Hospitals need to disinfect empty wards between patients without staff pushing lamps about or waiting beside them. They want a UV disinfection mobile robot: cordless, finding its own way between the beds, irradiating the room at 254 nm, then returning to its charging dock. It runs indoors on smooth floors and is wiped down with disinfectant.

If someone walks in, the lamps must go out without relying on software. Anyone must be able to stop the robot from any side, and one person must be able to roll it away when its battery is flat. Technicians change lamps on site with hand tools.

| Target or limit | Value |
|---|---|
| Yearly volume | 300 |
| Build cost; all tooling | €7,500 each; €40,000 |
| Length, width, height | at most 750, 500, 1,700 mm |
| Turning on the spot | within 850 mm |
| Mass | at most 65 kg |
| Lamp power | at least 250 W, shining all round |
| Lit height | at least from 0.4 to 1.25 m above the floor |
| Average draw; run time | 430 W; 2.5 h |
| Top speed | 0.5 m/s |
| Ramps | climb 1 in 12, and hold there without power |
| Door sills | 10 mm |
| Stair edges | stop short on a level floor, also if power fails |
| Standing tilt | 10 degrees, any direction |
| Noticing people | all round, to 4 m |
| Pushing with a flat battery | at most 20 N, for 30 minutes |
| Existing dock | for 25.6 V batteries; 29.2 V, 5 A; level contacts 76 and 92 mm above the floor; full in 12 h |

## Design

## A tall light on a narrow base

The robot must be slim enough for the gaps between beds, yet carry lamps to 1.25 m and beyond. So everything heavy goes low, and the tower stays light. I design for 59 kg, or 579 N, and these cases:

- A push at the top, up to toppling over a castor that trails outward, 294 mm from the centre: 579 N × 294 mm / 1,535 mm = 111 N. At the tower's foot that is about 143 N m.
- A bump at 0.5 m/s that stops the robot in 5 mm: 25 m/s².
- A jolt in a van that lifts loads with twice their weight.
- A 150 N blow on the stop button.

## Main choices

| Question | Chosen | Loses, and why |
|---|---|---|
| Light source | eight 36 W tubes, 1,199 mm long, round a column: 288 W | six such tubes: 216 W |
| Steering | two driven wheels near mid-length | a fixed axle 100 mm from the tail: the far corner sweeps about 1.1 m |
| Floor contact | sprung drive wheels, four unsprung swivel castors | rigid drive wheels hang about 8 mm clear at the foot of a 1 in 12 ramp |
| Motors | hub motors | geared motors inboard: only 75 mm lies between battery and wheel, and the wheel's support needs part of it |
| Deck | vacuum-formed | injection-moulded: a tool this size would take most of the tooling budget |

## Eight lamps, one column

The lamps stand on a 240 mm circle. Behind each, a polished reflector lines a trough in the column and sends light outward. The column is one aluminium extrusion, 160 mm across its lands with 2 mm walls; screw ports and ribs for the clips' threads come with the section. As a tube of 76 mm mean radius it sees about 143,000 × 80 / (π × 76³ × 2) = 4 MPa, so the walls suit extrusion and threads, not strength. The upper sockets' leads rise inside.

No guard stands before the lamps. Each is bought in a 0.25 mm FEP sleeve, sealed over both caps, which holds glass and mercury if the lamp breaks; it costs some light. Their outer surface lies 14 mm inside the lid's rim and well inside the base, so a flat wall can't reach them.

## Keeping the drive wheels on the floor

Each motor's axle is clamped in a milled carrier that slides on two 11.95 mm posts, 10 mm up and 15 mm down. Each post carries a spring of about 2.15 N/mm, compressed from 70 to 38.5 mm: 68 N. The four springs and the drives' own weight press the tyres down with about 330 N. The castors carry the rest and steady the tower.

On the ramp the robot needs 579 / 12 + 2% rolling drag = 60 N. That is 60 × 0.07 / 2 = 2.1 N m a wheel, against 3 N m rated, and a grip of 0.18. At the ramp's foot the springs stretch by 8 mm and the grip needed rises to 0.23.

The tyre stands 45 mm outboard of the posts. With 165 N this gives 7.4 N m, or 79 N on each bush over their 47 mm spacing: 0.55 MPa.

## Stopping without software

Each hub motor has a spring-applied 3 N m brake. Together they give 6 / 0.07 = 86 N, against 48 N on the ramp. From 0.5 m/s they stop the robot in 59 × 0.5² / (2 × 86) = 86 mm. With the castors trailing, the drop sensors look 112 mm ahead of their contact, both ways.

Four person sensors under the cap each cover 110 degrees, so neighbours overlap by 20. Their contacts form one loop; a person or a broken lead opens it and puts the lamps out. The stop button sits in a well on the tower's axis, within reach from every side. Its two contacts cut the lamp and drive contactors.

A latching button releases the brakes. A 0.6 Ah back-up pack feeds their 0.6 A for an hour.

## Energy and heat

The lamps draw 288 / (0.9 × 0.9) = 356 W through ballasts and inverter; computer, drives and the rest bring this to about 430 W. For 2.5 h that is 1,075 Wh, or 84% of a 25.6 V, 50 Ah lithium iron phosphate pack. The pack lies on the bottom plate. One fan blows over the electronics; another draws air up the column and out through the lid.

## Materials and processes at 300 a year

Laser-cut sheet needs no tool of its own, so it does most of the work. Dedicated tools go where shape repays them.

| Pieces | Material | Process and what it asks |
|---|---|---|
| Bottom plate | S235 steel, 4.76 mm | laser; its mass helps, low down |
| Middle, upper and lamp plates | 6061-T6, 4.76 mm | laser, tapped; thick enough for threads |
| Frame posts | 6061-T6 hexagon | sawn, ends turned |
| Guide posts | stainless 303 | turned, ground |
| Wheel carriers | 6061-T6 | milled; all seats from one side |
| Castor brackets, battery stops; straps | S235; DC01 | laser, bent, zinc plated |
| Lower shell | 5052-H32, 1.52 mm | laser, bent, rolled; one sheet |
| Rear panel, service door | DC01, 1.52 mm | laser; the panel is bent |
| Deck | ABS, 3 mm | vacuum-formed; 1.5 degrees of draft; painted against UV |
| Column | 6063-T6 | extruded |
| Reflectors | 1050-H14, 0.46 mm | laser, bent, polished |
| Lamp clips, 24 a robot | 301 spring strip | stamped |
| Cap lid, stop well | 5052-H32 | spun |
| Cap drum | 5052-H32 | laser, rolled, welded |
| Light band | acrylic | laser; two equal halves |
| Dock contacts; their block | brass; acetal | milled |
| Collar seal | EPDM | die-cut; keeps liquid off the mains parts |

Three circuit boards are made to our own layout. Motors, castors, battery, the other electronics, lamps and sensors are bought.

## Cables, assembly and service

The motor cables are gripped at the middle plate and flex below it. The tower's signal cable has a plug at its foot, and the door's leads are long enough to lay it aside.

The frame is built upward: posts, castors and drives on the bottom plate, then battery, equipped middle plate, upper plate with tower, deck, reflectors, upper lamp plate, lamps and hood. Rear panel, shell and service door close it.

For a lamp, the hood comes off with four screws; the upper socket is unscrewed, and the lamp is lifted 100 mm and drawn sideways out of its clips. The battery comes out through the service door once its rear stop is removed.

## Check against the brief

| Target | Verdict |
|---|---|
| Size | met: 653 × 494 × 1,535 mm, with dock contacts, screw heads and stop button |
| Turning | met: about 755 mm |
| Mass | met by estimate: 59 kg; to be weighed |
| Lamp power, lit height | met: 288 W; 0.32 to 1.41 m |
| Draw, run time | not shown: the budget of about 430 W leaves no margin, so the draw is to be measured; 1,075 Wh suits a new pack, but one aged to 80% holds only 1,024 Wh and misses 2.5 h. A larger pack, or its replacement at 84%, must be settled |
| Speed | met: limited to 0.5 m/s in the motor driver |
| Ramp | met: 2.1 of 3 N m climbing; 86 against 48 N holding |
| 10 mm sill | missed from a standstill: the drive wheel, 70 mm in radius, needs a grip of 36 / 60 = 0.6 at the edge, more than a wet floor gives; a run-up is to be tested. Question to the buyer: may 1 in 12 wedges, 120 mm long, be laid at the sills? |
| Stair edge | to be tested: 86 of 112 mm leaves 0.05 s to react; just after a change of direction, before the castors swing round, only 66 mm are left, so it starts at no more than 0.25 m/s, which needs 21 mm |
| 10 degree tilt | toppling: met by estimate, more than 30 degrees with the centre of mass near 242 mm; rolling: missed lengthwise, as the brakes hold only to 86 / 579, about 8.5 degrees. It needs 5 N m brakes: 10 / 0.07 = 143 N against 638 × sin 10° = 111 N at the 65 kg allowed; that they fit the hubs, and that the tyres grip with 111 / 330 = 0.34, must still be shown |
| Noticing people | fields close all round, range 5 m; to be tested |
| Lamps out without software; stop from any side | met by circuit and place: sensor loop and stop button open the lamp contactor, and the button is on the tower's axis |
| Flat battery | 1 h of release, or 36 minutes if the 5 N m brakes draw 0.6 × 5 / 3 = 1 A; about 16 N by estimate, to be tested |
| Dock | contacts at 76 and 92 mm; 50 Ah / 5 A = 10 h plus taper, to be tested. With computer, screen and lidar on, 27 W / (0.9 × 25.6 V) = 1.2 A is lost and 50 / 3.8 = 13 h misses; a way to switch them off in the dock has to be worked out |
| Cost, tooling | not costed, so not shown; pieces and tools must be priced before release; laser-cut sheet, the formed deck and bought drives serve it |
| Volume | no process here needs more than 300 a year |
| Wiping down | not shown: the lid's air slots lie above the upper lamp sockets, which need a drip guard that isn't in the model yet; acrylic and paint are to be tested with the ward's disinfectants |

Three weak spots shaped the design, and not all of them are cured:

- A sideways push of 27 to 34 N at the cap already lifts the far castors, and 62 to 80 N topples the robot, depending on how the castors trail. That is why the base nearly fills the width allowed, at the cost of access: 50 mm narrower, with the castors 25 mm further in on each side, it would topple at 53 to 70 N. A tipping test must show whether the width is enough; low ballast up to the 65 kg allowed brings only 69 to 88 N.
- Running down the ramp at full speed, the brakes alone would need about 200 mm, more than the drop sensors see. So the robot goes slowly there: the computer, which knows ramps from its map and inertial unit, holds it to 0.25 m/s, which needs a quarter of that, 50 mm, and does the same after each change of direction until the castors have swung round.
- The lidar looks out through a slot 115 to 140 mm above the floor, and the highest sonars sit at 192 mm. Obstacles higher up may go unseen, so bed rails must be in the map. One that reaches in between cap and deck can hit a lamp and break it inside its sleeve. Beds get moved, so a depth camera must watch the way ahead up to the cap. This need is still missed: the camera's place, window and field of view have to be worked out.

The model that follows has neither the camera nor the 5 N m brakes. Open points:

- Its release waits for the tipping test, the stronger brakes, the camera, the drip guard, the costing and the other points still open in the table.
- It also waits for the sills: either the run-up passes its test, or the buyer allows the wedges.

design.py (build123d, millimetres) builds the pieces and their assembly, and ends with product, the parts list, where each made piece names the folder of its shop programs. Its other words: bodies: what moves as one, the first standing still; joins: how the copies of a body hold; joints: a tree, each at 0 in the pose drawn; holds_by: the pair that keeps a setting, or hand, or load; stops: copies that meet at the end of a range; rolls: how it runs on the floor; springs: their two ends; cables: drawn only; order: each copy with the way it comes from, and how far; show: about six seconds of the product at work; along: threaded on before the wire is fixed; yearly: how many are made in a year; spec: the ratings, loads, sizes and flows of such a product; drives: what moves each axis. Part 1 of 4:

FILE: design.py
"""UV disinfection mobile robot: a sprung two-wheel base under a tower of eight UV-C lamps. The screen end (+x) is the front; the tower stands on the z axis."""

import functools
import math

from build123d import *


def sin(degrees):
    return math.sin(math.radians(degrees))


def cos(degrees):
    return math.cos(math.radians(degrees))


def tan(degrees):
    return math.tan(math.radians(degrees))


def polar(r, degrees):
    return r * cos(degrees), r * sin(degrees)


def both_sides(*points):
    """Each point on the left (+y), then on the right."""
    return [(x, side * y) for x, y in points for side in SIDES]


def grid(along, across, centre=(0, 0)):
    return [(centre[0] + i * along / 2, centre[1] + j * across / 2) for i in (1, -1) for j in (1, -1)]


def around(centres, offsets):
    return [(x + u, y + v) for x, y in centres for u, v in offsets]


SIDES = (1, -1)
LOW, HIGH = (Align.CENTER, Align.CENTER, Align.MIN), (Align.CENTER, Align.CENTER, Align.MAX)
UP, DOWN, FORE, AFT = (0, 0, 1), (0, 0, -1), (1, 0, 0), (-1, 0, 0)

# Stock and threads
THIN, MEDIUM, THICK, HEX_BAR, HEX_LAND = 1.52, 3.04, 4.76, 19.05, 18.6
PITCH = {3: 0.5, 4: 0.7, 5: 0.8, 6: 1, 8: 1.25}
TAP_DRILL = {3: 2.5, 4: 3.3, 5: 4.2, 6: 5, 8: 6.8}
CLEAR = {3: 3.4, 4: 4.5, 5: 5.5, 6: 6.6, 8: 9}
CLINCH_HOLE, BREAK = 5.4, 0.5
EDGE_BREAK, MIRROR_EDGE_R = 0.3, 0.2  # cut edges that a hand meets are broken before coating; the reflectors' are rounded

# Lower shell
WIDTH, NOSE, TAIL, NOSE_R, CORNER_R = 490, 360, -260, 950, 24  # with its screw heads, the base nearly fills the 500 allowed: the wider it stands, the harder it topples
PLATE_Z, BAND_Z, SEAM, RIM_GAP, NOSE_ARC = 27, 230, 0.5, 1.5, 13.5
SHELL_Z, SHELL_TOP = PLATE_Z - THIN, BAND_Z - RIM_GAP
SLOT_X, SLOT_Z, SLOT_H = 240, 115, 25
SHELL_END, PANEL_END, LAP_SCREWS = -222, -196, [(-210, 70), (-210, 195)]  # the shell is open to the rear and laps over the rear panel; it slides off forward
FLANGE, SIDE_FLANGE, TAIL_FLANGE, TAIL_FLANGE_Y, FLANGE_RELIEF, BOLT_INSET, SHELL_HOLE = 16, 304, 40, 148, 4, 10, 5.5  # flanges under the bottom plate
SHELL_BOLTS = both_sides((-75, WIDTH / 2 - BOLT_INSET), (150, WIDTH / 2 - BOLT_INSET))  # in open slots: slackened by a turn, they let the shell's sides spring off
PANEL_BOLTS = both_sides((TAIL + BOLT_INSET, TAIL_FLANGE_Y))

# Light band
BAND_H, BAND_W, BAND_HOLE = 12, 14, 3.9
BAND_SCREWS = [(-250, 150), (-170, 235), (110, 235), (343, 110)]
LED_PITCH, LED_COUNT, LED_FRONT, LED_SIZE = 33.3, 16, 293, 5
STRIP_H, STRIP_T, REBATE, STRIP_LEAD_X = 10, 2, 3, 276
STRIP_L = LED_COUNT * LED_PITCH
STRIP_X = LED_FRONT + LED_PITCH / 2 - STRIP_L / 2

# Deck, collar and screen
DECK_Z, DECK_TOP, EDGE_R, WALL, DRAFT = BAND_Z + BAND_H + SEAM, 270, 6, 3, 1.5
COLLAR_TOP, COLLAR_R, FLANK, FOOT_R, BROW_R = 315, 150, 22, 42, 8
LIP_TOP, LIP_FLAT, LIP_SLOPE, LIP_R = 282, 16, 20, 30
RAMP, RAMP_X, RAMP_Z, RAMP_BACK = 20, 265, 313, 163
SCREEN = Plane((RAMP_X, 0, RAMP_Z), (cos(RAMP), 0, -sin(RAMP)), (sin(RAMP), 0, cos(RAMP)))
GLASS, PICTURE, GLASS_R = (172, 230), (136, 217), 4
SCREEN_T, SCREEN_LEDGE, GASKET_T, GASKET_W, VESA, PANE_T, PANE_BED = 18, 5.2, 3, 4, 75, 3, 1.2
SCREEN_HOLE = (RAMP_X - 0.3, GLASS[0] * cos(RAMP) + 2.6, GLASS[1] + 2)
STAND_W, STAND_TOP, STAND_FOOT, STAND_HOLES = 100, (-76, 55), 22, 70  # the rear leg stands clear of the driver for the screen's screws
STAND_EDGES = [SCREEN.from_local_coords((u, 0, -SCREEN_T)) for u in STAND_TOP]
STAND_SCREWS = both_sides((STAND_EDGES[0].X - 13, STAND_HOLES / 2), (STAND_EDGES[1].X + 13, STAND_HOLES / 2))
DECK_SCREWS, DRIVER_WAY = both_sides((-200, 224), (-50, 224), (200, 224)), 9  # driven from below, through the two lower plates
INSERT_D, INSERT_L, INSERT_HOLE, INSERT_FLANGE, INSERT_T = 5.6, 8, 10, 7.9, 0.8  # the insert's flange bears on the upper plate
BOSS_D, BOSS_L = 12, DECK_TOP - WALL - BAND_Z - INSERT_T
SEAL_D, SEAL_T, SEAL_GRIP = 280, 1.5, 0.25  # a sheet on the collar closes round column and lamps, and slides on them when the deck is lifted

# Frame of three plates on hexagon posts
MIDDLE_Z, PLATE_INSET, LINER_INSET = 154, 4, 3
FLOOR, TRAY, UPPER_Z = PLATE_Z + THICK, MIDDLE_Z + THICK, BAND_Z - THICK
POSTS = both_sides((-238, 119), (-60, 150), (140, 150))
LOWER_POST_L, UPPER_POST_L, POST_TAP, POST_STUD = MIDDLE_Z - FLOOR, UPPER_Z - TRAY, 18, 16
NOTCH_X, NOTCH_W = -226, 212

# Drive wheels and their suspension
AXLE_X, TRACK, TYRE_D, TYRE_W = 40, 360, 140, 45
RISE, DROOP = 10, 15  # the foot of a slope of 1 in 7 takes 13.5 of droop
TOP_SPEED = 500  # mm/s: the motor driver holds this limit both ways, whatever the computer asks
AXLE_Z, AXLE_D, AXLE_FLATS, AXLE_END = TYRE_D / 2, 17, 14, -68
RIM_R, MAGNET_R, STATOR_R, STACK = 58, 49.6, 49, 22
STATOR_TEETH, TOOTH_W, TOOTH_ROOT_R, TOOTH_SHOE_R, SLOT_MOUTH = 27, 5, 35.5, 47.5, 2
BEARING_D, BEARING_W, BEARINGS_AT = 35, 10, (-23, 7)  # 6003
BRAKE_D, BRAKE_BORE, BRAKE_GAP, LINING_T = 61.6, 45, 0.2, 1
WHEEL_NOTCH = (136, 152)
GUIDE_Y, GUIDE_SPAN, GUIDE_D, GUIDE_TAP = 135, 90, 11.95, 15
SPIGOT_HOLE, SPIGOT_D, SPIGOT_L, TOMMY_D, TOMMY_BELOW = 8.5, 8.47, 4, 4.2, 24  # spigots in reamed holes of both plates set the posts' span; a pin in the cross hole holds a post against its screw
GUIDES = grid(GUIDE_SPAN, 2 * GUIDE_Y, (AXLE_X, 0))
BUSH_BORE, BUSH_D, BUSH_L, BUSH_FLANGE, BUSH_T, BUSH_PRESS = 12.1, 14, 12, 20, 1, 0.06  # pressed in, the bore closes to 12.04 (E10) and leaves 0.09 of play
BUMP_D, BUMP_BORE, BUMP_T = 20.5, 12.5, 4
CARRIER_L, CARRIER_W, CARRIER_H, CARRIER_R, SADDLE_L = 120, 30, 57, 6, 60
CARRIER_Z = FLOOR + BUMP_T + DROOP + BUSH_T
CARRIER_TOP = CARRIER_Z + CARRIER_H
SEAT_H, SEAT_W, SEAT_DEEP = CARRIER_TOP - AXLE_Z - AXLE_FLATS / 2, AXLE_D + 0.2, AXLE_FLATS - 0.5  # the carrier bridges the axle, and the cap closes the seat from below
CAP_L, CAP_T, CAP_SPAN, CAP_TAP = 54, 9.53, 36, 18
AXLE_SCREWS, AXLE_SCREW_WAY = grid(CAP_SPAN, 2 * GUIDE_Y, (AXLE_X, 0)), 12  # tightened to 8 N m; in service they are reached through the bottom plate
SLEEVE_D, SLEEVE_BORE, SLEEVE_FLANGE, SLEEVE_T = 19, 12.3, 27, 3
RETAINER_D, RETAINER_T, RETAINER_GAP, GROOVE_D, GROOVE_W, GROOVE_BELOW = 20, 1.2, 8.5, 10, 1.25, 2.5  # DIN 6799 10: it keeps the spring's preload on the post, with or without the middle plate
SLEEVE_TOP = MIDDLE_Z - GROOVE_BELOW - RETAINER_T
SLEEVE_L = SLEEVE_TOP - CARRIER_TOP - BUSH_T - BUMP_T - RISE
SPRING_D, SPRING_WIRE, SPRING_COILS, SPRING_FREE = 26, 2.2, 8, 70  # 2.2 N/mm: 68 N each as fitted, 35 N at full droop
SPRING_L = SLEEVE_TOP - SLEEVE_T - CARRIER_TOP

# Castors
CASTORS = grid(390, 376, (AXLE_X, 0))  # as far apart as they can swivel inside the shell
CASTOR_D, CASTOR_W, CASTOR_H, CASTOR_TRAIL, CASTOR_PLATE, CASTOR_HOLES, CASTOR_T = 50, 20, 70, 23, 60, 48, 2
CASTOR_WELL, BRACKET_W, BRACKET_SPAN, BRACKET_L, BRACKET_HOLES = 102, 64, 104, 160, grid(140, 40)

# Battery; it slides in from behind through two straps, and is clamped between two padded stops
BATTERY_X, BATTERY, BATTERY_PLAY, HANDLE = -20, (330, 165, 112), 1, (24, 84, 14)
STRAP_W, STRAP_H, STRAP_FOOT, STRAP_Y, STRAPS_X = 25, BATTERY[2] + BATTERY_PLAY, 108, 98, (-110, 110)
STRAP_SCREWS = both_sides(*[(x, STRAP_Y) for x in STRAPS_X])
PAD, PAD_T, PAD_R, PAD_SQUEEZE = (24, 110), 6, 3, 2
ANGLE_W, ANGLE_H, ANGLE_FOOT, ANGLE_HOLES = 130, 32, 28, both_sides((19, 54))
BATTERY_STOPS = [Pos(BATTERY_X, 0, FLOOR) * Rot(0, 0, a) * Pos(BATTERY[0] / 2 + PAD_T - PAD_SQUEEZE, 0, 0) for a in (0, 180)]
ANGLE_SCREWS = [(stop * Pos(hole)).position for stop in BATTERY_STOPS for hole in ANGLE_HOLES]

# Lidar, sonars and drop sensors
LIDAR_X, LIDAR_Z, LIDAR_BODY, LIDAR_HEAD, LIDAR_HOLES = 298, 76, (60, 60, 36), (56, 26), grid(44, 44)
LIDAR_SPAN, LIDAR_FOOT, LIDAR_FEET, LIDAR_PLAY = 70, 58, grid(36, 98), 2
LINER_FLANGE, LINER_SCREWS = 24, both_sides((226, 110), (226, 180))
SONAR_TURN, SONAR_SUNK, SONAR_RISE, SONAR_L, SONAR_WINDOW = 9, 3, 33, 22, 22  # the front sonars look through the nose, square to it
SONAR_BRACKET, SONAR_FEET = (28, 40, 48), both_sides((-18, 13))
SONAR_SEATS = [Pos(NOSE - NOSE_R, 0, TRAY) * Rot(0, 0, side * SONAR_TURN) * Pos(NOSE_R - SONAR_SUNK, 0, 0) for side in SIDES]
FRONT_SONARS = [seat * Location((0, 0, SONAR_RISE), (0, 90, 0)) for seat in SONAR_SEATS]
SONAR_SCREWS = [(seat * Pos(foot)).position for seat in SONAR_SEATS for foot in SONAR_FEET]
DROP_SENSORS, DROP_HOLES = both_sides((325, 192), (-244, 192)), [(0, 13), (0, -13)]

# Rear panel and its service door; places on them are to the right and up, as seen from behind
PANEL = Plane((TAIL, 0, 0), (0, -1, 0), AFT)
DOOR = PANEL.offset(THIN)
OPENING_W, OPENING_TOP, DOOR_SIZE, DOOR_Z, DOOR_R = 200, 214, (232, 198), 125, 6  # behind the door lie the fuses, the power plugs and the battery
DOOR_SCREWS = grid(216, 150, (0, DOOR_Z))
SWITCH_AT, CHARGE_AT, RELEASE_AT, SERVICE_AT, REAR_SONARS = (165, 192), (144, 125), (176, 125), (-165, 192), [(-150, 84), (150, 84)]  # on the panel
FAN_AT, SPEAKER_AT, DOCK_AT = (-55, 152), (45, 135), (0, 84)  # on the door
HOLE_22, HOLE_16, SWITCH_DEEP = 22.3, 16.2, 46
RELEASE_HEAD, RELEASE_HEAD_H, RELEASE_BUTTON, RELEASE_TRAVEL, RELEASE_THREAD, RELEASE_DEEP, RELEASE_TAB = 25, 2.2, 17, 3, 16, 30, 7  # the button that releases the brakes
RELEASE_NUT, RELEASE_PANEL = (25, 3), 2
FAN, FAN_T, FAN_BORE, FAN_HOLES, SPEAKER_HOLES = 80, 25, 76.4, grid(71.5, 71.5), grid(33, 33)
SOUND_HOLE, SOUND_HOLES = 3.5, [(0, 0), *(polar(6.5, 60 * k) for k in range(6)), *(polar(13, 30 * k) for k in range(12))]
MESH, MESH_T, MESH_RIM = 92, 0.5, (6, 2.5)  # the dust screen's magnetic rim holds it on the outside of the door
BLOCK, BLOCK_SCREWS, BLOCK_TAP, BLOCK_WINDOW, POCKET = (110, 36, 25), [(-48, 0), (48, 0)], 11, (78, 28), 6  # the contacts are the rearmost point
CONTACT, CONTACT_ROWS, CONTACT_HOLES, CONTACT_TAP = (80, 9, 12), [(0, 8), (0, -8)], [(-28, 0), (0, 0), (28, 0)], 7
LUG_SLEEVE, LUG_SLEEVE_HOLE = (6, 3.2, 20), 6.5  # at each contact's first hole, a brass sleeve joins lug and contact, metal on metal
BLOCK_R, POCKET_PLAY, CONTACT_EDGE = 4, 0.4, 1

# Electric units: where each stands, and its screw holes
INVERTER_AT, INVERTER, INVERTER_HOLES = (207, 0), (55, 160, 105), grid(34, 173)
COMPUTER_AT, COMPUTER, COMPUTER_HOLES = (240, 0), (170, 170, 44), grid(183, 110)
DRIVER_AT, DRIVER, DRIVER_HOLES = (70, -75), (108, 90, 30), grid(121, 60)
CONVERTER_AT, CONVERTER, CONVERTER_HOLES = (-42, 25), (60, 72, 30), [(0, 42.5), (0, -42.5)]
SMALL_CONVERTER_AT, SMALL_CONVERTER, SMALL_CONVERTER_HOLES = (-42, -58), (46, 32, 20), [(29.5, 0), (-29.5, 0)]
CONTACTORS_AT, CONTACTOR, CONTACTOR_HOLES = both_sides((-130, 112)), (44, 44, 36), [(28.5, 0), (-28.5, 0)]
FUSE_AT, FUSE, FUSE_HOLES, FUSE_STUD = (-188, -77.5), (48, 24, 20), [(30.5, 0), (-30.5, 0)], 15
BACKUP_AT, BACKUP, BACKUP_HOLES = (-102, 10), (50, 62, 32), [(0, 37.5), (0, -37.5)]
RESISTOR_AT, RESISTOR_CASE, RESISTOR_HOLES = (-102, 72), (28, 14, 14), [(9, 10), (-9, -10)]
IMU_AT, IMU, IMU_HOLES = (AXLE_X, -4), (30, 28, 14), [(21.5, 0), (-21.5, 0)]
EAR_T, ANTENNA_AT = 2, (195, -150)
UNIT_SCREWS = [*around([COMPUTER_AT], COMPUTER_HOLES), *around([DRIVER_AT], DRIVER_HOLES), *around([CONVERTER_AT], CONVERTER_HOLES), *around([SMALL_CONVERTER_AT], SMALL_CONVERTER_HOLES),
               *around(CONTACTORS_AT, CONTACTOR_HOLES), *around([FUSE_AT], FUSE_HOLES), *around([BACKUP_AT], BACKUP_HOLES), *around([IMU_AT], IMU_HOLES)]
BALLASTS_AT, BALLAST, BALLAST_HOLES = both_sides((15, 177)), (260, 30, 28), [(137, 0), (-137, 0)]  # just behind the shell's sides: one stands on the middle plate, one hangs under the upper
BALLAST_SCREWS, FRAME_EARTH_AT = around(BALLASTS_AT, BALLAST_HOLES), (207, -150)
SIGNAL_PLUG, PLUG_HOLES = Location((50, 165, BAND_Z), (0, 0, 180)), both_sides((-10, 16))
PLUG_SCREWS = [(SIGNAL_PLUG * Pos(hole)).position for hole in PLUG_HOLES]
MIDDLE_WAYS, MOTOR_WAYS, MOTOR_CABLE = both_sides((-165, 160), (185, 122)), both_sides((-25, 98)), 6
MAINS_WAYS, LAMP_WAYS, TOWER_WAY, SCREEN_WAYS = both_sides((184, 170)), both_sides((-148, 177)), (112, 143), both_sides((250, 150))
UPPER_WAYS = [*LAMP_WAYS, TOWER_WAY, *SCREEN_WAYS]
WAY_D, WAY_BORE = 30, 24

# Circuit boards and their sockets
BOARD_T, BOARD_R, BOARD_HOLE, STANDOFF, TALL_STANDOFF = 1.6, 3, 3.2, 8, 20
POWER_AT, POWER_BOARD, POWER_HOLES = (-177, 12), (90, 150), grid(80, 140) + [(-40, 0)]  # its fuses stand along the rear edge, and its heavy plugs next to them
POWER_SOCKETS = {"dock": (-8, -68), "pack": (-8, -42), "drives": (-8, -20), "battery": (-8, 0), "lamps": (-8, 20), "12 V": (-8, 42), "5 V": (-8, 58),
                 "charger": (20, -68), "sense": (39, -55), "release": (37, -38), "back-up": (37, -22)}
CONTROL_AT, CONTROL_BOARD, CONTROL_HOLES = (70, 72), (120, 96), grid(110, 86) + [(0, 43), (0, -43)]
CONTROL_SOCKETS = {"supply": (-53, -30), "sense": (-53, -15), "drive coil": (-53, -1), "lamp coil": (-53, 13), "fan": (-53, 27), "sonar 3": (-40, 41), "sonar 4": (-25, 41), "inverter": (-12, 41), "tower": (15, 41),
                   "strip 1": (30, 41), "strip 2": (42, 41), "sonar 1": (53, 28), "drop 1": (53, 14), "host": (53, 0), "drop 2": (53, -14), "sonar 2": (53, -28), "CAN": (39, -41), "drop 3": (11, -42), "drop 4": (23, -42)}
CAP_BOARD, CAP_BOARD_HOLES = (62, 38), [(-26, 0), (26, 0)]
CAP_SOCKETS = {"sensor 1": (18, -14), "sensor 2": (-18, -14), "sensor 3": (-6, -14), "sensor 4": (6, -14), "tower": (-18, 14), "stop": (0, 14), "fan": (18, 14)}
BOARD_SCREWS = around([POWER_AT], POWER_HOLES) + around([CONTROL_AT], CONTROL_HOLES)

# Tower
LAMP_ANGLES, LAND_ANGLES = [22.5 + 45 * k for k in range(8)], [45 * k for k in range(8)]
LAMP_R, LAMP_D, LAMP_L, LAMP_CAP_D, LAMP_CAP_L = 120, 19.5, 1199, 19.9, 48  # diameters over the FEP sleeve
G13_PINS, G13_PIN_D, G13_PIN_L = [(0, 6.35), (0, -6.35)], 2.4, 7  # G13 base
LAMPS = [polar(LAMP_R, a) for a in LAMP_ANGLES]
LAMP_HOLE, COLLAR_HOLE = 24, 166
COLUMN_H, LAND_R, LAND_W, TROUGH_R, TROUGH_W = 1177, 80, 22, 72, 16
COLUMN_WALL, PORT_R, PORT_BOSS, PORT_SLIT, PORT_TAP, RIB_T, RIB_W = 2, 73, 5.2, 2.6, 16, 4, 7
PORTS = [polar(PORT_R, a) for a in LAND_ANGLES]
REFLECTOR_Z, REFLECTOR_L, REFLECTOR_T, RIVET_LEVELS, RIVET_D, RIVET_HOLE = 312, 1116, 0.46, (600, 1180), 4, 4.1
CLIP_LEVELS, CLIP_W, CLIP_T, CLIP_GRIP, CLIP_FREE = [465 + 390 * k for k in range(3)], 6, 0.61, 0.2, 2  # each leg is bent CLIP_FREE degrees further than it sits
TOWER_BOLTS, SPACER_D, TOWER_SPACER = grid(176, 176), 18, 18
LAMP_PLATE_D, LAMP_PLATE_Z = 280, BAND_Z + TOWER_SPACER
COLUMN_Z = LAMP_PLATE_Z + THICK
SOCKET_D, SOCKET_H, SOCKET_T, SOCKET_HOLES = 20, 16, 3, [(0, 16), (0, -16)]
SOCKET_SCREWS = [(Rot(0, 0, a) * Pos(LAMP_R, v)).position for a in LAMP_ANGLES for _, v in SOCKET_HOLES]
LEAD_R, LEAD_WAY, RISER_WAY, AIR_WAY, EARTH_AT, BOND_AT = 56, 10, 16, 70, (-126, 0), (-10, -58)
LEAD_WAYS, SIGNAL_WAY = [polar(LEAD_R, a) for a in LAMP_ANGLES], (0, LEAD_R)

# Cap
DRUM_Z, DRUM_R, DRUM_SEAM, SEAM_ARC = COLUMN_Z + COLUMN_H, 136, -99, 0.1
FLOOR_OPENING, LAMP_NOTCH, CAP_SPACER_D, CAP_SPACER, TOP_PLATE_D = 130, 22, 12, 20.5, 266
LAMP_LIFT = 100  # with hood and upper socket off, a lamp is lifted out of the collar and drawn sideways out of its clips
TOP_PLATE_Z = DRUM_Z + THIN + CAP_SPACER
TOP_PLATE_TOP = TOP_PLATE_Z + THICK
LID_TOP, LID_BEND = 1531, 4.5
LID_PROFILE = [(0, 0), (97, 0), (117, -15), (122, -21), (146, -38), (139, -47)]
EAVE, EAVE_SLOPE = LID_PROFILE[3], Vector(1, 0).get_angle(Vector(LID_PROFILE[4]) - Vector(LID_PROFILE[3]))
DRUM_H = LID_TOP + EAVE[1] - (DRUM_R - EAVE[0]) * tan(EAVE_SLOPE) - THIN / cos(EAVE_SLOPE) - DRUM_Z  # the drum reaches up to the lid's underside
LID_SLOTS, SLOT_ARC, SLOT_ANGLES = [(109, 10), (131, 8)], 38, [22.5 + 60 * k for k in range(6)]  # radius and width of each row
STOP_RISE, STOP_TRAVEL, STOP_DEEP = 27, 4, 34  # the stop button stands in a well in the lid, and is proud of it by its travel
WELL_DEEP, WELL_FLOOR_R, WELL_R, WELL_FLANGE_R, LID_OPENING = STOP_RISE - STOP_TRAVEL, 28, 42, 56, 88
STOP_AT = Pos(0, 0, LID_TOP - WELL_DEEP)
SENSOR_ANGLES, SENSOR_TILT = [90 * k for k in range(4)], 30  # person sensors between the lamps look outward, this far below the horizon: their fields close round the tower, from the floor to head height
LENS_D, LENS_R, LENS_DROP, SENSOR_NECK, SENSOR_TAIL, SENSOR_COLLAR, SENSOR_NUT = 12, 126, 4, 30, 6, (14, 3), (14, 2)  # each lens stands out below the drum's edge
SENSOR_SEAT = Location((LENS_R, 0, DRUM_Z - LENS_DROP), (0, 90 + SENSOR_TILT, 0)) * Pos(0, 0, -SENSOR_NECK)
SENSOR_W, SENSOR_FOOT, SENSOR_LEG, SENSOR_HOLE, SENSOR_HOLES = 32, 126, 9.5, 12.2, both_sides((117, 11))  # their brackets
SENSOR_NOTCH, SENSOR_WAY_R, SENSOR_WAY_TURN = (100, 14), 80, -8
SENSOR_SCREWS = [(Rot(0, 0, a) * Pos(hole)).position for a in SENSOR_ANGLES for hole in SENSOR_HOLES]
SENSOR_WAYS = [polar(SENSOR_WAY_R, a + SENSOR_WAY_TURN) for a in SENSOR_ANGLES]
STILT_ANGLES, STILT_R, STILT_W, STILT_FOOT, STILT_HEAD, LID_SCREW_R = [7.5 + 90 * k for k in range(4)], 84, 20, 20, 22, 71  # brackets under the lid
STILT_FEET, LID_SCREWS = both_sides((STILT_R + 13, 5)), [polar(LID_SCREW_R, a) for a in STILT_ANGLES]
STILT_SCREWS = [(Rot(0, 0, a) * Pos(foot)).position for a in STILT_ANGLES for foot in STILT_FEET]
CAP_BOARD_PLACE = Rot(0, 0, -45) * Pos(0, 85, TOP_PLATE_TOP + TALL_STANDOFF)
CAP_BOARD_SCREWS = [(CAP_BOARD_PLACE * Pos(hole)).position for hole in CAP_BOARD_HOLES]


# Shared sketches and features

def plan(inset=0.0):
    """The base seen from above: straight sides and tail, a bowed nose and round corners."""
    half, r = WIDTH / 2 - inset, NOSE_R - inset
    corner = NOSE - NOSE_R + math.sqrt(r * r - half * half)
    with BuildSketch() as outline:
        with BuildLine():
            Polyline((corner, half), (TAIL + inset, half), (TAIL + inset, -half), (corner, -half))
            ThreePointArc((corner, -half), (NOSE - inset, 0), (corner, half))
        make_face()
        fillet(outline.vertices(), max(CORNER_R - inset, 4))
    return outline.sketch


def bent(path, t, radii=None):
    """The section of a bent sheet: path is one face, and the metal lies to its left. The inside radius is one thickness, unless radii are given."""
    face = [Vector(p) for p in path]
    ways = [(b - a).normalized() for a, b in zip(face, face[1:])]
    lefts = [Vector(-w.Y, w.X) for w in ways]
    mitres = [lefts[0], *((a + b) / (1 + a.dot(b)) for a, b in zip(lefts, lefts[1:])), lefts[-1]]
    other = [p + m * t for p, m in zip(face, mitres)]
    with BuildSketch() as section:
        Polygon(*face, *other[::-1], align=None)
        for k, r in enumerate(radii or [t] * (len(path) - 2), 1):
            inner, outer = (other[k], face[k]) if ways[k - 1].cross(ways[k]).Z > 0 else (face[k], other[k])
            fillet(section.vertices().sort_by_distance(inner)[0], r)
            fillet(section.vertices().sort_by_distance(outer)[0], r + t)
    return section.sketch


def hat(span, height, foot, t):
    """A top-hat section: span and height inside, feet out to foot on each side."""
    return bent([(-foot, 0), (-span / 2, 0), (-span / 2, height), (span / 2, height), (span / 2, 0), (foot, 0)], t)


def circles(*sets):
    """Round holes from pairs of diameter and centres. A whole diameter of 3 to 6 is a tapped hole."""
    with BuildSketch() as holes:
        for d, centres in sets:
            with Locations(*[tuple(c)[:2] for c in centres]):
                Circle(d / 2)
    return holes.sketch


def drilled_depth(d, depth):
    return depth + 3 * PITCH[d]


def tapped(d, depth):
    """The room of a blind tapped hole that goes down from z = 0, with its chamfer and the drill's point."""
    core, deep = TAP_DRILL[d] / 2, drilled_depth(d, depth)
    with BuildPart() as hole:
        with BuildSketch(Plane.XZ):
            Polygon((0, 0), (0, -deep - core / tan(59)), (core, -deep), (core, -depth), (d / 2, -depth), (d / 2, -0.3), (d / 2 + 0.3, 0), align=None)
        revolve()
    return hole.part


def stud_profile(d, length):
    """Radius and height along a threaded stud, from its tip to the shoulder, with lead-in and relief."""
    root, relief = d / 2 - 0.7 * PITCH[d], 2 * PITCH[d]
    return [(root, -length), (d / 2, -length + d / 2 - root), (d / 2, -relief), (root, -relief), (root, 0)]


def hexagon_post(length, stud=None):
    """A length of hexagon bar with chamfered ends; stud: thread and length of a stud below z = 0."""
    land, wide = HEX_LAND / 2, 0.6 * HEX_BAR
    with BuildPart() as post:
        with BuildSketch(Plane.XZ):
            foot = [(0, -stud[1]), *stud_profile(*stud)] if stud else [(0, 0)]
            Polygon(*foot, (land, 0), (wide, wide - land), (wide, length - wide + land), (land, length), (0, length), align=None)
        revolve()
        with BuildSketch():
            RegularPolygon(HEX_BAR / 2, 6, major_radius=False)
        extrude(amount=length, both=True, mode=Mode.INTERSECT)
    return post.part


def ring(outer, bore, height, edge=0.0):
    with BuildPart() as part:
        Cylinder(outer / 2, height, align=LOW)
        Hole(bore / 2)
        if edge:
            chamfer(part.edges().filter_by(GeomType.CIRCLE), edge)
    return part.part


def spun(*profile):
    """A solid of revolution about z from its radii and heights."""
    with BuildPart() as part:
        with BuildSketch(Plane.XZ):
            Polygon(*profile, align=None)
        revolve()
    return part.part


# Covers

def floor_flange(length):
    """A flange that turns in under the bottom plate; x points inward from the wall's outer face."""
    with BuildPart() as flange:
        with BuildSketch(Plane.XZ):
            add(bent([(0, FLANGE_RELIEF), (0, 0), (FLANGE, 0)], THIN))
        extrude(amount=length / 2, both=True)
    return flange.part


def shell_wall():
    """One sheet for both sides and the nose, without slot and sonar windows."""
    apex = NOSE - NOSE_R + NOSE_R / cos(NOSE_ARC)
    corner, half = apex - WIDTH / 2 * tan(NOSE_ARC), WIDTH / 2
    with BuildPart() as wall:
        with BuildSketch(Plane.XY.offset(SHELL_Z)):
            add(bent([(SHELL_END, -half), (corner, -half), (apex, 0), (corner, half), (SHELL_END, half)], THIN, [r - THIN for r in (CORNER_R, NOSE_R, CORNER_R)]))
        extrude(amount=SHELL_TOP - SHELL_Z, dir=UP)
        with Locations(*[Location((AXLE_X, side * half, SHELL_Z), (0, 0, -90 * side)) for side in SIDES]):
            Box(FLANGE, SIDE_FLANGE + 2 * THIN, FLANGE_RELIEF, align=LOW, mode=Mode.SUBTRACT)
            add(floor_flange(SIDE_FLANGE))
        with BuildSketch():
            with Locations(*[(x, y - math.copysign(FLANGE / 2, y)) for x, y in SHELL_BOLTS]):
                SlotCenterToCenter(FLANGE, SHELL_HOLE, rotation=90)
        extrude(amount=PLATE_Z, mode=Mode.SUBTRACT)
        extrude(Plane.XZ * circles((SHELL_HOLE, LAP_SCREWS)), WIDTH, both=True, mode=Mode.SUBTRACT)
    return wall.part


def make_lower_shell():
    with BuildPart() as shell:
        add(shell_wall())
        with Locations((SLOT_X, 0, SLOT_Z)):  # lidar slot
            Box(NOSE, WIDTH + 10, SLOT_H, align=(Align.MIN, Align.CENTER, Align.MIN), mode=Mode.SUBTRACT)
        with Locations(*FRONT_SONARS):
            Cylinder(SONAR_WINDOW / 2, 2 * SONAR_SUNK, align=LOW, mode=Mode.SUBTRACT)
    return shell.part


def collar_section(wall, top, brow=0.0):
    """Half of the section across the collar: its top, a sloping flank, and a foot that sweeps out into the deck."""
    floor, top, base = DECK_TOP - wall, top - wall, BAND_Z - 20
    foot, crest = ((COLLAR_R - wall / cos(FLANK) + (COLLAR_TOP - z) * tan(FLANK), z) for z in (floor, top))
    with BuildSketch() as half:
        Polygon((0, base), (WIDTH, base), (WIDTH, floor), foot, crest, (0, top), align=None)
        fillet(half.vertices().sort_by_distance(foot)[0], FOOT_R + wall)
        if brow:
            fillet(half.vertices().sort_by_distance(crest)[0], brow - wall)
    return half.sketch


def screen_housing(wall):
    """The collar's flanks carried on upward, and cut off by the screen's slope."""
    half = collar_section(wall, COLLAR_TOP + 50)
    ramp = SCREEN.offset(-wall)
    back = Plane((RAMP_BACK, 0, COLLAR_TOP), (0, 1, 0), (-cos(FLANK), 0, sin(FLANK))).offset(-wall)
    with BuildPart() as housing:
        with BuildSketch(Plane.YZ.offset(RAMP_BACK - 50)):
            add(half)
            mirror(about=Plane.YZ)
        extrude(amount=NOSE + 4 - RAMP_BACK + 50)
        split(bisect_by=ramp, keep=Keep.BOTTOM)
        split(bisect_by=back, keep=Keep.BOTTOM)
        fillet([e for e in housing.edges() if abs(ramp.to_local_coords(e.center()).Z) < 0.01 and e.center().X < NOSE
                or abs(back.to_local_coords(e.center()).Z) < 0.01 and e.center().Z > DECK_TOP + 20], EDGE_R - wall)
    return housing.part


def deck_body(wall=0.0, past=0.0):
    """The deck's outside, or with wall the room under it; past runs it on below the rim."""
    half, housing = collar_section(wall, COLLAR_TOP, BROW_R), screen_housing(wall)
    crest = (TAIL + LIP_FLAT - wall * tan(LIP_SLOPE / 2), LIP_TOP - wall)
    foot = (crest[0] + (LIP_TOP - DECK_TOP) / tan(LIP_SLOPE), DECK_TOP - wall)
    skirt = Pos(0, 0, DECK_Z - past) * plan(wall - past * tan(DRAFT))
    with BuildPart() as deck:
        with BuildSketch(Plane.YZ):
            add(half)
        revolve(axis=Axis.Z, revolution_arc=180)
        with BuildSketch(Plane.YZ):
            add(half)
            mirror(about=Plane.YZ)
        extrude(amount=RAMP_BACK + 30)
        add(housing)
        fillet(deck.edges().sort_by_distance((RAMP_BACK, 0, COLLAR_TOP - wall))[0], EDGE_R + wall)
        with BuildSketch(Plane.XZ) as lip:  # raised lip across the tail
            Polygon((TAIL - 5, BAND_Z), (foot[0] + 8, BAND_Z), (foot[0] + 8, foot[1]), foot, crest, (TAIL - 5, crest[1]), align=None)
            fillet(lip.vertices().sort_by_distance(foot)[0], LIP_R + wall)
            fillet(lip.vertices().sort_by_distance(crest)[0], LIP_R - wall)
        extrude(amount=WIDTH / 2 + 5, both=True)
        extrude(skirt, 130, dir=UP, taper=DRAFT, mode=Mode.INTERSECT)
        rim = extrude(skirt, 130, dir=UP, taper=DRAFT, mode=Mode.PRIVATE).shell()
        fillet([e for e in deck.edges() if e.bounding_box().min.Z > DECK_Z + 10 and rim.distance_to(e.position_at(0.5)) < 0.01], EDGE_R - wall)
    return deck.part


def deck_openings():
    with BuildSketch() as openings:
        add(circles((COLLAR_HOLE, [(0, 0)]), (LAMP_HOLE, LAMPS)))
        with Locations((SCREEN_HOLE[0], 0)):
            RectangleRounded(*SCREEN_HOLE[1:], GLASS_R)
    return openings.sketch


def make_deck():
    with BuildPart() as deck:
        add(deck_body())
        add(deck_body(WALL, 5), mode=Mode.SUBTRACT)
        extrude(Pos(0, 0, DECK_TOP - 5) * deck_openings(), 100, dir=UP, mode=Mode.SUBTRACT)
    return deck.part


def make_collar_seal():
    with BuildPart() as seal:
        with BuildSketch():
            Circle(SEAL_D / 2)
            add(column_outline(SEAL_GRIP), mode=Mode.SUBTRACT)
            add(circles((LAMP_D - 2 * SEAL_GRIP, LAMPS)), mode=Mode.SUBTRACT)
        extrude(amount=SEAL_T)
    return seal.part


def make_light_band():
    """One half; the other is the same piece turned over."""
    with BuildPart() as band:
        with BuildSketch():
            add(plan())
            add(plan(BAND_W), mode=Mode.SUBTRACT)
            split(bisect_by=Plane.XZ.offset(-SEAM / 2), keep=Keep.BOTTOM)
            with Locations((STRIP_X, WIDTH / 2)):
                Rectangle(STRIP_L + 1, 2 * REBATE, mode=Mode.SUBTRACT)
            add(circles((BAND_HOLE, BAND_SCREWS)), mode=Mode.SUBTRACT)
        extrude(amount=BAND_H, dir=UP)
        with Locations(Location((STRIP_LEAD_X, WIDTH / 2 - BAND_W / 2, BAND_H / 2), (90, 0, 0))):  # for the strip's lead
            Cylinder(CLEAR[4] / 2, BAND_W + 2, mode=Mode.SUBTRACT)
    return band.part


def make_screen_stand():
    rear, front = ((p.X, p.Z - BAND_Z) for p in STAND_EDGES)
    with BuildPart() as stand:
        with BuildSketch(Plane.XZ):
            add(bent([(front[0] + STAND_FOOT, THIN), (front[0], THIN), front, rear, (rear[0], THIN), (rear[0] - STAND_FOOT, THIN)], THIN))
        extrude(amount=STAND_W / 2, both=True)
        extrude(circles((CLINCH_HOLE, STAND_SCREWS)), THIN, mode=Mode.SUBTRACT)
        extrude(Pos(0, 0, -BAND_Z) * (SCREEN.offset(-SCREEN_T) * circles((CLEAR[4], grid(VESA, VESA)))), -THIN, mode=Mode.SUBTRACT)  # VESA 75
    return stand.part


def make_screen_gasket():
    with BuildPart() as gasket:
        with BuildSketch():
            RectangleRounded(GLASS[0] + 2 * GASKET_W, GLASS[1] + 2 * GASKET_W, GLASS_R + GASKET_W)
            RectangleRounded(*GLASS, GLASS_R, mode=Mode.SUBTRACT)
        extrude(amount=GASKET_T)
    return gasket.part


def make_deck_boss():
    """Cemented under the deck; its lower end takes a heat-set insert."""
    with BuildPart() as boss:
        Cylinder(BOSS_D / 2, BOSS_L, align=LOW)
        chamfer(boss.edges().sort_by(Axis.Z)[0], BREAK)
        Cylinder(INSERT_D / 2, INSERT_HOLE, align=LOW, mode=Mode.SUBTRACT)
        with Locations((0, 0, INSERT_HOLE)):
            Cone(INSERT_D / 2, 0, INSERT_D / 2 / tan(59), align=LOW, mode=Mode.SUBTRACT)
    return boss.part


# Frame

def spigot_lead_ins(plate, z):
    return [e for e in plate.edges().filter_by(GeomType.CIRCLE) if abs(e.radius - SPIGOT_HOLE / 2) < 0.01 and abs(e.arc_center.Z - z) < 0.01]


def bottom_blank():
    with BuildPart() as plate:
        with BuildSketch():
            add(plan(PLATE_INSET))
            with Locations(*both_sides((AXLE_X, WHEEL_NOTCH[1] + 50))):
                RectangleRounded(WHEEL_NOTCH[0], 100, 8, mode=Mode.SUBTRACT)
            with Locations(*[(x, y + math.copysign(50, y)) for x, y in CASTORS]):  # the castors' brackets bridge these notches
                SlotCenterToCenter(100, CASTOR_WELL, rotation=90, mode=Mode.SUBTRACT)
            add(circles((CLEAR[8], POSTS), (SPIGOT_HOLE, GUIDES), (12, DROP_SENSORS), (AXLE_SCREW_WAY, AXLE_SCREWS), (DRIVER_WAY, DECK_SCREWS), (4, SHELL_BOLTS + PANEL_BOLTS), (3, around(DROP_SENSORS, DROP_HOLES)),
                        (5, around(CASTORS, BRACKET_HOLES) + STRAP_SCREWS + ANGLE_SCREWS + around([INVERTER_AT], INVERTER_HOLES) + around([(LIDAR_X, 0)], LIDAR_FEET))), mode=Mode.SUBTRACT)
        extrude(amount=THICK, dir=UP)
    return plate.part


def make_bottom_plate():
    with BuildPart() as plate:
        add(bottom_blank())
        chamfer(spigot_lead_ins(plate, THICK), BREAK)
    return plate.part


def middle_blank():
    with BuildPart() as plate:
        with BuildSketch():
            add(plan(PLATE_INSET))
            with Locations((NOTCH_X - 50, 0)):  # room behind the rear panel
                RectangleRounded(100, NOTCH_W, 10, mode=Mode.SUBTRACT)
            add(circles((CLEAR[8], POSTS), (SPIGOT_HOLE, GUIDES), (WAY_D, MIDDLE_WAYS), (RISER_WAY, MOTOR_WAYS + MAINS_WAYS), (DRIVER_WAY, DECK_SCREWS),
                        (4, [*UNIT_SCREWS, *BALLAST_SCREWS, *LINER_SCREWS, *SONAR_SCREWS, FRAME_EARTH_AT]), (3, BOARD_SCREWS + around([RESISTOR_AT], RESISTOR_HOLES))), mode=Mode.SUBTRACT)
        extrude(amount=THICK, dir=UP)
    return plate.part


def make_middle_plate():
    with BuildPart() as plate:
        add(middle_blank())
        chamfer(spigot_lead_ins(plate, 0), BREAK)
    return plate.part


def make_upper_plate():
    with BuildPart() as plate:
        with BuildSketch():
            add(plan(PLATE_INSET))
            add(circles((CLEAR[8], POSTS + TOWER_BOLTS), (WAY_D, UPPER_WAYS), (100, [(0, 0)]), (CLEAR[5], DECK_SCREWS + STAND_SCREWS),
                        (4, BALLAST_SCREWS), (3, both_sides(*BAND_SCREWS) + PLUG_SCREWS)), mode=Mode.SUBTRACT)
        extrude(amount=THICK, dir=UP)
    return plate.part


def make_lower_post():
    with BuildPart() as post:
        add(hexagon_post(LOWER_POST_L))
        with Locations(Pos(0, 0, LOWER_POST_L), Rot(180, 0, 0)):
            add(tapped(8, POST_TAP), mode=Mode.SUBTRACT)
    return post.part


def make_upper_post():
    with BuildPart() as post:
        add(hexagon_post(UPPER_POST_L, (8, POST_STUD)))
        with Locations((0, 0, UPPER_POST_L)):
            add(tapped(8, POST_TAP), mode=Mode.SUBTRACT)
    return post.part


def make_castor_bracket():
    with BuildPart() as bracket:
        with BuildSketch(Plane.XZ):
            add(hat(BRACKET_SPAN, CASTOR_H - FLOOR, BRACKET_L / 2, THICK))
        extrude(amount=BRACKET_W / 2, both=True)
        extrude(circles((CLEAR[5], BRACKET_HOLES), (5, grid(CASTOR_HOLES, CASTOR_HOLES))), CASTOR_H, mode=Mode.SUBTRACT)
    return bracket.part


def make_battery_stop():
    with BuildPart() as stop:
        with BuildSketch(Plane.XZ):
            add(bent([(0, ANGLE_H), (0, 0), (ANGLE_FOOT, 0)], MEDIUM))
        extrude(amount=ANGLE_W / 2, both=True)
        extrude(circles((CLEAR[5], ANGLE_HOLES)), MEDIUM, mode=Mode.SUBTRACT)
    return stop.part


def make_battery_strap():
    with BuildPart() as strap:
        with BuildSketch(Plane.YZ):
            add(hat(BATTERY[1] + 2 * BATTERY_PLAY, STRAP_H, STRAP_FOOT, THIN))
        extrude(amount=STRAP_W / 2, both=True)
        extrude(circles((CLEAR[5], both_sides((0, STRAP_Y)))), THIN, mode=Mode.SUBTRACT)
    return strap.part


def make_battery_pad():
    with BuildPart() as pad:
        with BuildSketch():
            RectangleRounded(*PAD, PAD_R)
        extrude(amount=PAD_T)
    return pad.part


def make_lidar_bracket():
    with BuildPart() as bracket:
        with BuildSketch(Plane.YZ):
            add(hat(LIDAR_SPAN, LIDAR_Z - FLOOR - THIN, LIDAR_FOOT, THIN))
        extrude(amount=LIDAR_BODY[0] / 2, both=True)
        extrude(circles((CLEAR[5], LIDAR_FEET), (CLEAR[3], LIDAR_HOLES)), LIDAR_Z, mode=Mode.SUBTRACT)
    return bracket.part


def make_slot_liner():
    """Floor and back wall of the lidar slot; it hangs under the middle plate."""
    top = MIDDLE_Z - SLOT_Z
    with BuildPart() as liner:
        with BuildSketch(Plane.XZ):
            add(bent([(NOSE, 0), (SLOT_X, 0), (SLOT_X, top), (SLOT_X - LINER_FLANGE, top)], THIN))
        extrude(amount=WIDTH / 2, both=True)
        extrude(plan(LINER_INSET), top + 1, both=True, mode=Mode.INTERSECT)
        extrude(circles((LIDAR_HEAD[0] + 2 * LIDAR_PLAY, [(LIDAR_X, 0)]), (CLEAR[4], LINER_SCREWS)), top + 1, both=True, mode=Mode.SUBTRACT)
    return liner.part


def make_sonar_bracket():
    foot, width, height = SONAR_BRACKET
    with BuildPart() as bracket:
        with BuildSketch(Plane.XZ):
            add(bent([(-foot, 0), (0, 0), (0, height)], THIN))
        extrude(amount=width / 2, both=True)
        extrude(circles((CLEAR[4], SONAR_FEET)), THIN, mode=Mode.SUBTRACT)
        extrude(Plane.YZ * circles((HOLE_16, [(0, SONAR_RISE)])), -THIN, mode=Mode.SUBTRACT)
    return bracket.part


def make_rear_panel():
    """It frames the service door, and its two legs lie inside the shell."""
    half = WIDTH / 2 - THIN
    with BuildPart() as panel:
        with BuildSketch(Plane.XY.offset(SHELL_Z)):
            add(bent([(PANEL_END, half), (TAIL, half), (TAIL, -half), (PANEL_END, -half)], THIN, [CORNER_R - THIN] * 2))
        extrude(amount=SHELL_TOP - SHELL_Z, dir=UP)
        with Locations(*[(TAIL, side * TAIL_FLANGE_Y, SHELL_Z) for side in SIDES]):
            Box(FLANGE, TAIL_FLANGE + 2 * THIN, FLANGE_RELIEF, align=LOW, mode=Mode.SUBTRACT)
            add(floor_flange(TAIL_FLANGE))
        extrude(circles((SHELL_HOLE, PANEL_BOLTS)), PLATE_Z, mode=Mode.SUBTRACT)
        extrude(Plane.XZ * circles((CLINCH_HOLE, LAP_SCREWS)), WIDTH, both=True, mode=Mode.SUBTRACT)
        with BuildSketch(PANEL):
            RectangleRounded(OPENING_W, 2 * OPENING_TOP, DOOR_R)
            add(circles((CLINCH_HOLE, DOOR_SCREWS), (HOLE_22, [SWITCH_AT, RELEASE_AT, SERVICE_AT]), (HOLE_16, [CHARGE_AT, *REAR_SONARS])))
        extrude(amount=-THIN, mode=Mode.SUBTRACT)
    return panel.part


def make_service_door():
    """It carries fan, speaker and dock contacts, whose leads are long enough to lay it down beside the opening."""
    with BuildPart() as door:
        with BuildSketch():
            with Locations((0, DOOR_Z)):
                RectangleRounded(*DOOR_SIZE, DOOR_R)
            add(circles((CLEAR[4], DOOR_SCREWS + around([FAN_AT], FAN_HOLES) + around([DOCK_AT], BLOCK_SCREWS)), (CLEAR[3], around([SPEAKER_AT], SPEAKER_HOLES)),
                        (SOUND_HOLE, around([SPEAKER_AT], SOUND_HOLES))), mode=Mode.SUBTRACT)
            with Locations(DOCK_AT):
                RectangleRounded(*BLOCK_WINDOW, 3, mode=Mode.SUBTRACT)
            for v in range(-32, 33, 8):  # air inlet
                with Locations((FAN_AT[0], FAN_AT[1] + v)):
                    SlotOverall(round(2 * math.sqrt((FAN_BORE / 2) ** 2 - v * v)) - 2, 5, mode=Mode.SUBTRACT)
        extrude(amount=THIN)
    return door.part


def make_contact_block():
    with BuildPart() as block:
        with BuildSketch():
            RectangleRounded(*BLOCK[:2], BLOCK_R)
        extrude(amount=BLOCK[2])
        with BuildSketch(Plane.XY.offset(BLOCK[2])):
            with Locations(*CONTACT_ROWS):
                SlotOverall(CONTACT[0] + POCKET_PLAY, CONTACT[1] + POCKET_PLAY)
        extrude(amount=-POCKET, mode=Mode.SUBTRACT)
        extrude(circles((LUG_SLEEVE_HOLE, around(CONTACT_ROWS, CONTACT_HOLES[:1])), (CLEAR[3], around(CONTACT_ROWS, CONTACT_HOLES[1:]))), BLOCK[2], mode=Mode.SUBTRACT)
        with Locations(*[Location((u, v, 0), (180, 0, 0)) for u, v in BLOCK_SCREWS]):
            add(tapped(4, BLOCK_TAP), mode=Mode.SUBTRACT)
    return block.part


def make_dock_contact():
    with BuildPart() as contact:
        with BuildSketch():
            SlotOverall(*CONTACT[:2])
        extrude(amount=CONTACT[2])
        chamfer(contact.edges().group_by(Axis.Z)[-1], CONTACT_EDGE)
        with Locations(*[Location((u, v, 0), (180, 0, 0)) for u, v in CONTACT_HOLES]):
            add(tapped(3, CONTACT_TAP), mode=Mode.SUBTRACT)
    return contact.part

# Suspension

def make_guide_post():
    with BuildPart() as post:
        Cylinder(GUIDE_D / 2, LOWER_POST_L, align=LOW)
        with Locations((0, 0, -SPIGOT_L)):
            Cylinder(SPIGOT_D / 2, LOWER_POST_L + 2 * SPIGOT_L, align=LOW)
        rims = post.edges().filter_by(GeomType.CIRCLE)
        chamfer(rims.group_by(SortBy.RADIUS)[-1] + rims.group_by(Axis.Z)[0] + rims.group_by(Axis.Z)[-1], BREAK)
        with Locations(Pos(0, 0, LOWER_POST_L + SPIGOT_L), Location((0, 0, -SPIGOT_L), (180, 0, 0))):
            add(tapped(6, GUIDE_TAP), mode=Mode.SUBTRACT)
        with Locations((0, 0, LOWER_POST_L - GROOVE_BELOW - GROOVE_W)):
            add(ring(2 * GUIDE_D, GROOVE_D, GROOVE_W), mode=Mode.SUBTRACT)
        with Locations(Location((0, 0, LOWER_POST_L - TOMMY_BELOW), (90, 0, 0))):
            Cylinder(TOMMY_D / 2, 2 * GUIDE_D, mode=Mode.SUBTRACT)
    return post.part


def make_wheel_carrier():
    """The springs bear on its back, at z = 0; it is fitted with the saddle down."""
    with BuildPart() as carrier:
        with BuildSketch():
            RectangleRounded(CARRIER_L, CARRIER_W, CARRIER_R)
        extrude(amount=CARRIER_H)
        with Locations((0, 0, SEAT_H + SEAT_DEEP)):  # saddle for the cap
            Box(SADDLE_L, CARRIER_W, CARRIER_H, align=LOW, mode=Mode.SUBTRACT)
            with GridLocations(CAP_SPAN, 0, 2, 1):
                add(tapped(6, CAP_TAP), mode=Mode.SUBTRACT)
        with Locations((0, 0, SEAT_H)):  # seat for the axle's flats
            Box(SEAT_W, CARRIER_W, CARRIER_H, align=LOW, mode=Mode.SUBTRACT)
        with GridLocations(GUIDE_SPAN, 0, 2, 1):  # H7 seats for the bushes
            Cylinder(BUSH_D / 2, CARRIER_H, align=LOW, mode=Mode.SUBTRACT)
        chamfer(carrier.edges().filter_by(GeomType.CIRCLE).filter_by(lambda e: abs(e.radius - BUSH_D / 2) < 0.01), BREAK)
    return carrier.part


def make_axle_cap():
    with BuildPart() as cap:
        with BuildSketch():
            RectangleRounded(CAP_L, CARRIER_W, 3)
        extrude(amount=CAP_T)
        with GridLocations(CAP_SPAN, 0, 2, 1):
            Hole(CLEAR[6] / 2)
    return cap.part


def make_suspension_spring():
    return ring(SPRING_D, SPRING_D - 2 * SPRING_WIRE, SPRING_L)


def make_stop_sleeve():
    """Seat and guide of the spring; its lower end stops the wheel's rise."""
    with BuildPart() as sleeve:
        Cylinder(SLEEVE_D / 2, SLEEVE_L, align=LOW)
        chamfer(sleeve.edges().sort_by(Axis.Z)[0], BREAK)
        with Locations((0, 0, SLEEVE_L)):
            Cylinder(SLEEVE_FLANGE / 2, SLEEVE_T, align=HIGH)
        Hole(SLEEVE_BORE / 2)
    return sleeve.part


def make_bump_washer():
    return ring(BUMP_D, BUMP_BORE, BUMP_T)


# Tower

def column_outline(inset=0.0):
    """Eight lands, and between them a reflecting trough of three facets behind each lamp."""
    with BuildSketch() as outline:
        corners = [(LAND_R, LAND_W / 2, 0), (TROUGH_R, -TROUGH_W / 2, 22.5), (TROUGH_R, TROUGH_W / 2, 22.5), (LAND_R, -LAND_W / 2, 45)]
        Polygon(*[(Rot(0, 0, a + turn) * Pos(r, v)).position for a in LAND_ANGLES for r, v, turn in corners], align=None)
        if inset:
            offset(amount=-inset, kind=Kind.INTERSECTION)
    return outline.sketch


def trough_corners(side):
    """The inner and the outer edge of a trough's side facet, with the trough on the x axis."""
    return Vector(TROUGH_R, side * TROUGH_W / 2), Vector(LAND_R, -side * LAND_W / 2).rotate(Axis.Z, side * LAMP_ANGLES[0])


def rivet_seat(side, z):
    """On the middle line of a side facet; z points out of the column."""
    inner, outer = trough_corners(side)
    return Plane((inner + outer) / 2 + Vector(0, 0, z), UP, ((outer - inner) * side).cross(Vector(UP))).location


def rivet_seats(base=0.0, angles=LAMP_ANGLES):
    return [Rot(0, 0, a) * rivet_seat(side, z - base) for a in angles for side in SIDES for z in RIVET_LEVELS]


def column_section():
    with BuildSketch() as section:
        add(column_outline())
        add(column_outline(COLUMN_WALL), mode=Mode.SUBTRACT)
        with PolarLocations(TROUGH_R - RIB_T, len(LAMPS), LAMP_ANGLES[0]):  # ribs for the clips' threads
            Rectangle(RIB_T - 1, RIB_W, align=(Align.MIN, Align.CENTER))
        with PolarLocations(PORT_R, len(PORTS)):  # screw ports, open to the inside
            Circle(PORT_BOSS)
            Rectangle(LAND_R - PORT_R - 1, 8, align=(Align.MIN, Align.CENTER))
            Circle(TAP_DRILL[6] / 2, mode=Mode.SUBTRACT)
            Rectangle(PORT_BOSS + 1, PORT_SLIT, align=(Align.MAX, Align.CENTER), mode=Mode.SUBTRACT)
    return section.sketch


def make_column():
    with BuildPart() as column:
        extrude(column_section(), COLUMN_H, dir=UP)
        with Locations(*[(x, y, z) for x, y in PORTS for z in (PORT_TAP / 2, COLUMN_H - PORT_TAP / 2)]):
            Cylinder(3, PORT_TAP, mode=Mode.SUBTRACT)
        with Locations(*[Rot(0, 0, a) * Location((TROUGH_R, 0, z - COLUMN_Z), (0, 90, 0)) for z in CLIP_LEVELS for a in LAMP_ANGLES]):
            Cylinder(1.5, 3 * RIB_T, mode=Mode.SUBTRACT)
        with Locations(*rivet_seats(COLUMN_Z)):
            Cylinder(RIVET_HOLE / 2, 3 * COLUMN_WALL, mode=Mode.SUBTRACT)
    return column.part


def reflector_blank():
    with BuildPart() as reflector:
        extrude(bent([*trough_corners(1)[::-1], *trough_corners(-1)], REFLECTOR_T), REFLECTOR_L, dir=UP)
        with Locations(*rivet_seats(REFLECTOR_Z, [0])):
            Cylinder(RIVET_HOLE / 2, 4 * REFLECTOR_T, mode=Mode.SUBTRACT)
        with Locations(*[Location((TROUGH_R, 0, z - REFLECTOR_Z), (0, 90, 0)) for z in CLIP_LEVELS]):
            Cylinder(CLEAR[3] / 2, 4 * REFLECTOR_T, mode=Mode.SUBTRACT)
    return reflector.part


def make_reflector():
    """A mirror strip that lines one trough; its long edges are rounded for the hand that wipes it."""
    with BuildPart() as reflector:
        add(reflector_blank())
        long_edges = reflector.edges().filter_by(Axis.Z).sort_by(Axis.Y)
        fillet(long_edges[:2] + long_edges[-2:], MIRROR_EDGE_R)
    return reflector.part


def make_lamp_clip():
    """Two legs from the trough's floor; their jaws close a little inside the lamp and end in a lead-in."""
    reach, jaw, bend = LAMP_R - TROUGH_R - REFLECTOR_T, LAMP_D / 2 - CLIP_GRIP, 2.5
    apex = (jaw + CLIP_T) / cos(45)
    leg = [(0, 7), (reach - apex + 5, 5), (reach, apex), (reach + apex - 4.5, 4.5), (reach + apex, 9)]
    radii = [bend, bend, jaw, bend]
    with BuildPart() as clip:
        extrude(bent([*leg[::-1], *((u, -v) for u, v in leg)], CLIP_T, radii[::-1] + radii), CLIP_W / 2, both=True)
        with Locations(Rot(0, 90, 0)):
            Cylinder(CLEAR[3] / 2, 4 * CLIP_T, mode=Mode.SUBTRACT)
    return clip.part


def make_lower_lamp_plate():
    with BuildPart() as plate:
        Cylinder(LAMP_PLATE_D / 2, THICK, align=LOW)
        extrude(circles((SOCKET_D + 1, LAMPS), (CLEAR[8], TOWER_BOLTS), (CLEAR[6], PORTS), (LEAD_WAY, LEAD_WAYS), (RISER_WAY, [SIGNAL_WAY]), (AIR_WAY, [(0, 0)]),
                        (4, [EARTH_AT, BOND_AT]), (3, SOCKET_SCREWS)), THICK, mode=Mode.SUBTRACT)
    return plate.part


def notched_disc():
    """Outline of the two plates in the cap; each lamp passes sideways through its notch."""
    with BuildSketch() as disc:
        Circle(TOP_PLATE_D / 2)
        with PolarLocations(LAMP_R + LAMP_NOTCH, len(LAMPS), LAMP_ANGLES[0]):
            SlotCenterToCenter(2 * LAMP_NOTCH, LAMP_NOTCH, mode=Mode.SUBTRACT)
    return disc.sketch


def make_upper_lamp_plate():
    """The sockets lie on top of it; the fan and the person sensors' brackets hang under it."""
    with BuildPart() as plate:
        with BuildSketch():
            add(notched_disc())
            add(circles((FAN_BORE, [(0, 0)]), (CLEAR[6], PORTS[1::2]), (LEAD_WAY, LEAD_WAYS + SENSOR_WAYS), (RISER_WAY, [SIGNAL_WAY]), (4, [*FAN_HOLES, BOND_AT]),
                        (3, SOCKET_SCREWS + SENSOR_SCREWS + STILT_SCREWS + CAP_BOARD_SCREWS)), mode=Mode.SUBTRACT)
        extrude(amount=THICK)
    return plate.part


def make_tower_spacer():
    return ring(SPACER_D, CLEAR[8], TOWER_SPACER, BREAK)


def make_cap_spacer():
    return ring(CAP_SPACER_D, CLEAR[6], CAP_SPACER, BREAK)


# Cap

def make_cap_floor():
    root, width = SENSOR_NOTCH
    with BuildPart() as floor:
        with BuildSketch():
            add(notched_disc())
            add(circles((FLOOR_OPENING, [(0, 0)]), (CLEAR[6], PORTS)), mode=Mode.SUBTRACT)
            with PolarLocations(DRUM_R, len(SENSOR_ANGLES)):
                SlotOverall(2 * (DRUM_R - root), width, mode=Mode.SUBTRACT)
        extrude(amount=THIN)
    return floor.part


def make_sensor_bracket():
    """Its foot is screwed under the upper lamp plate, at z = 0; its leg stands square to the sensor."""
    seat = Pos(0, 0, -TOP_PLATE_Z) * SENSOR_SEAT
    knee = (seat.position.X - (seat.position.Z + THIN) * tan(SENSOR_TILT), -THIN)
    tip = (seat * Pos(SENSOR_LEG, 0, 0)).position
    with BuildPart() as bracket:
        with BuildSketch(Plane.XZ):
            add(bent([(tip.X, tip.Z), knee, (SENSOR_FOOT, -THIN)], THIN))
        extrude(amount=SENSOR_W / 2, both=True)
        extrude(circles((CLEAR[3], SENSOR_HOLES)), -THIN, mode=Mode.SUBTRACT)
        extrude(seat * circles((SENSOR_HOLE, [(0, 0)])), -THIN, mode=Mode.SUBTRACT)
    return bracket.part


def make_cap_drum():
    """A rolled ring with one seam, welded from inside; with lid and well it makes the hood."""
    with BuildPart() as drum:
        with BuildSketch(Plane.XZ):
            with Locations((DRUM_R, 0)):
                Rectangle(THIN, DRUM_H, align=(Align.MAX, Align.MIN))
        revolve(revolution_arc=360 - SEAM_ARC)
    return drum.part


def lid_section():
    return bent(LID_PROFILE[::-1], THIN, [LID_BEND] * (len(LID_PROFILE) - 2))
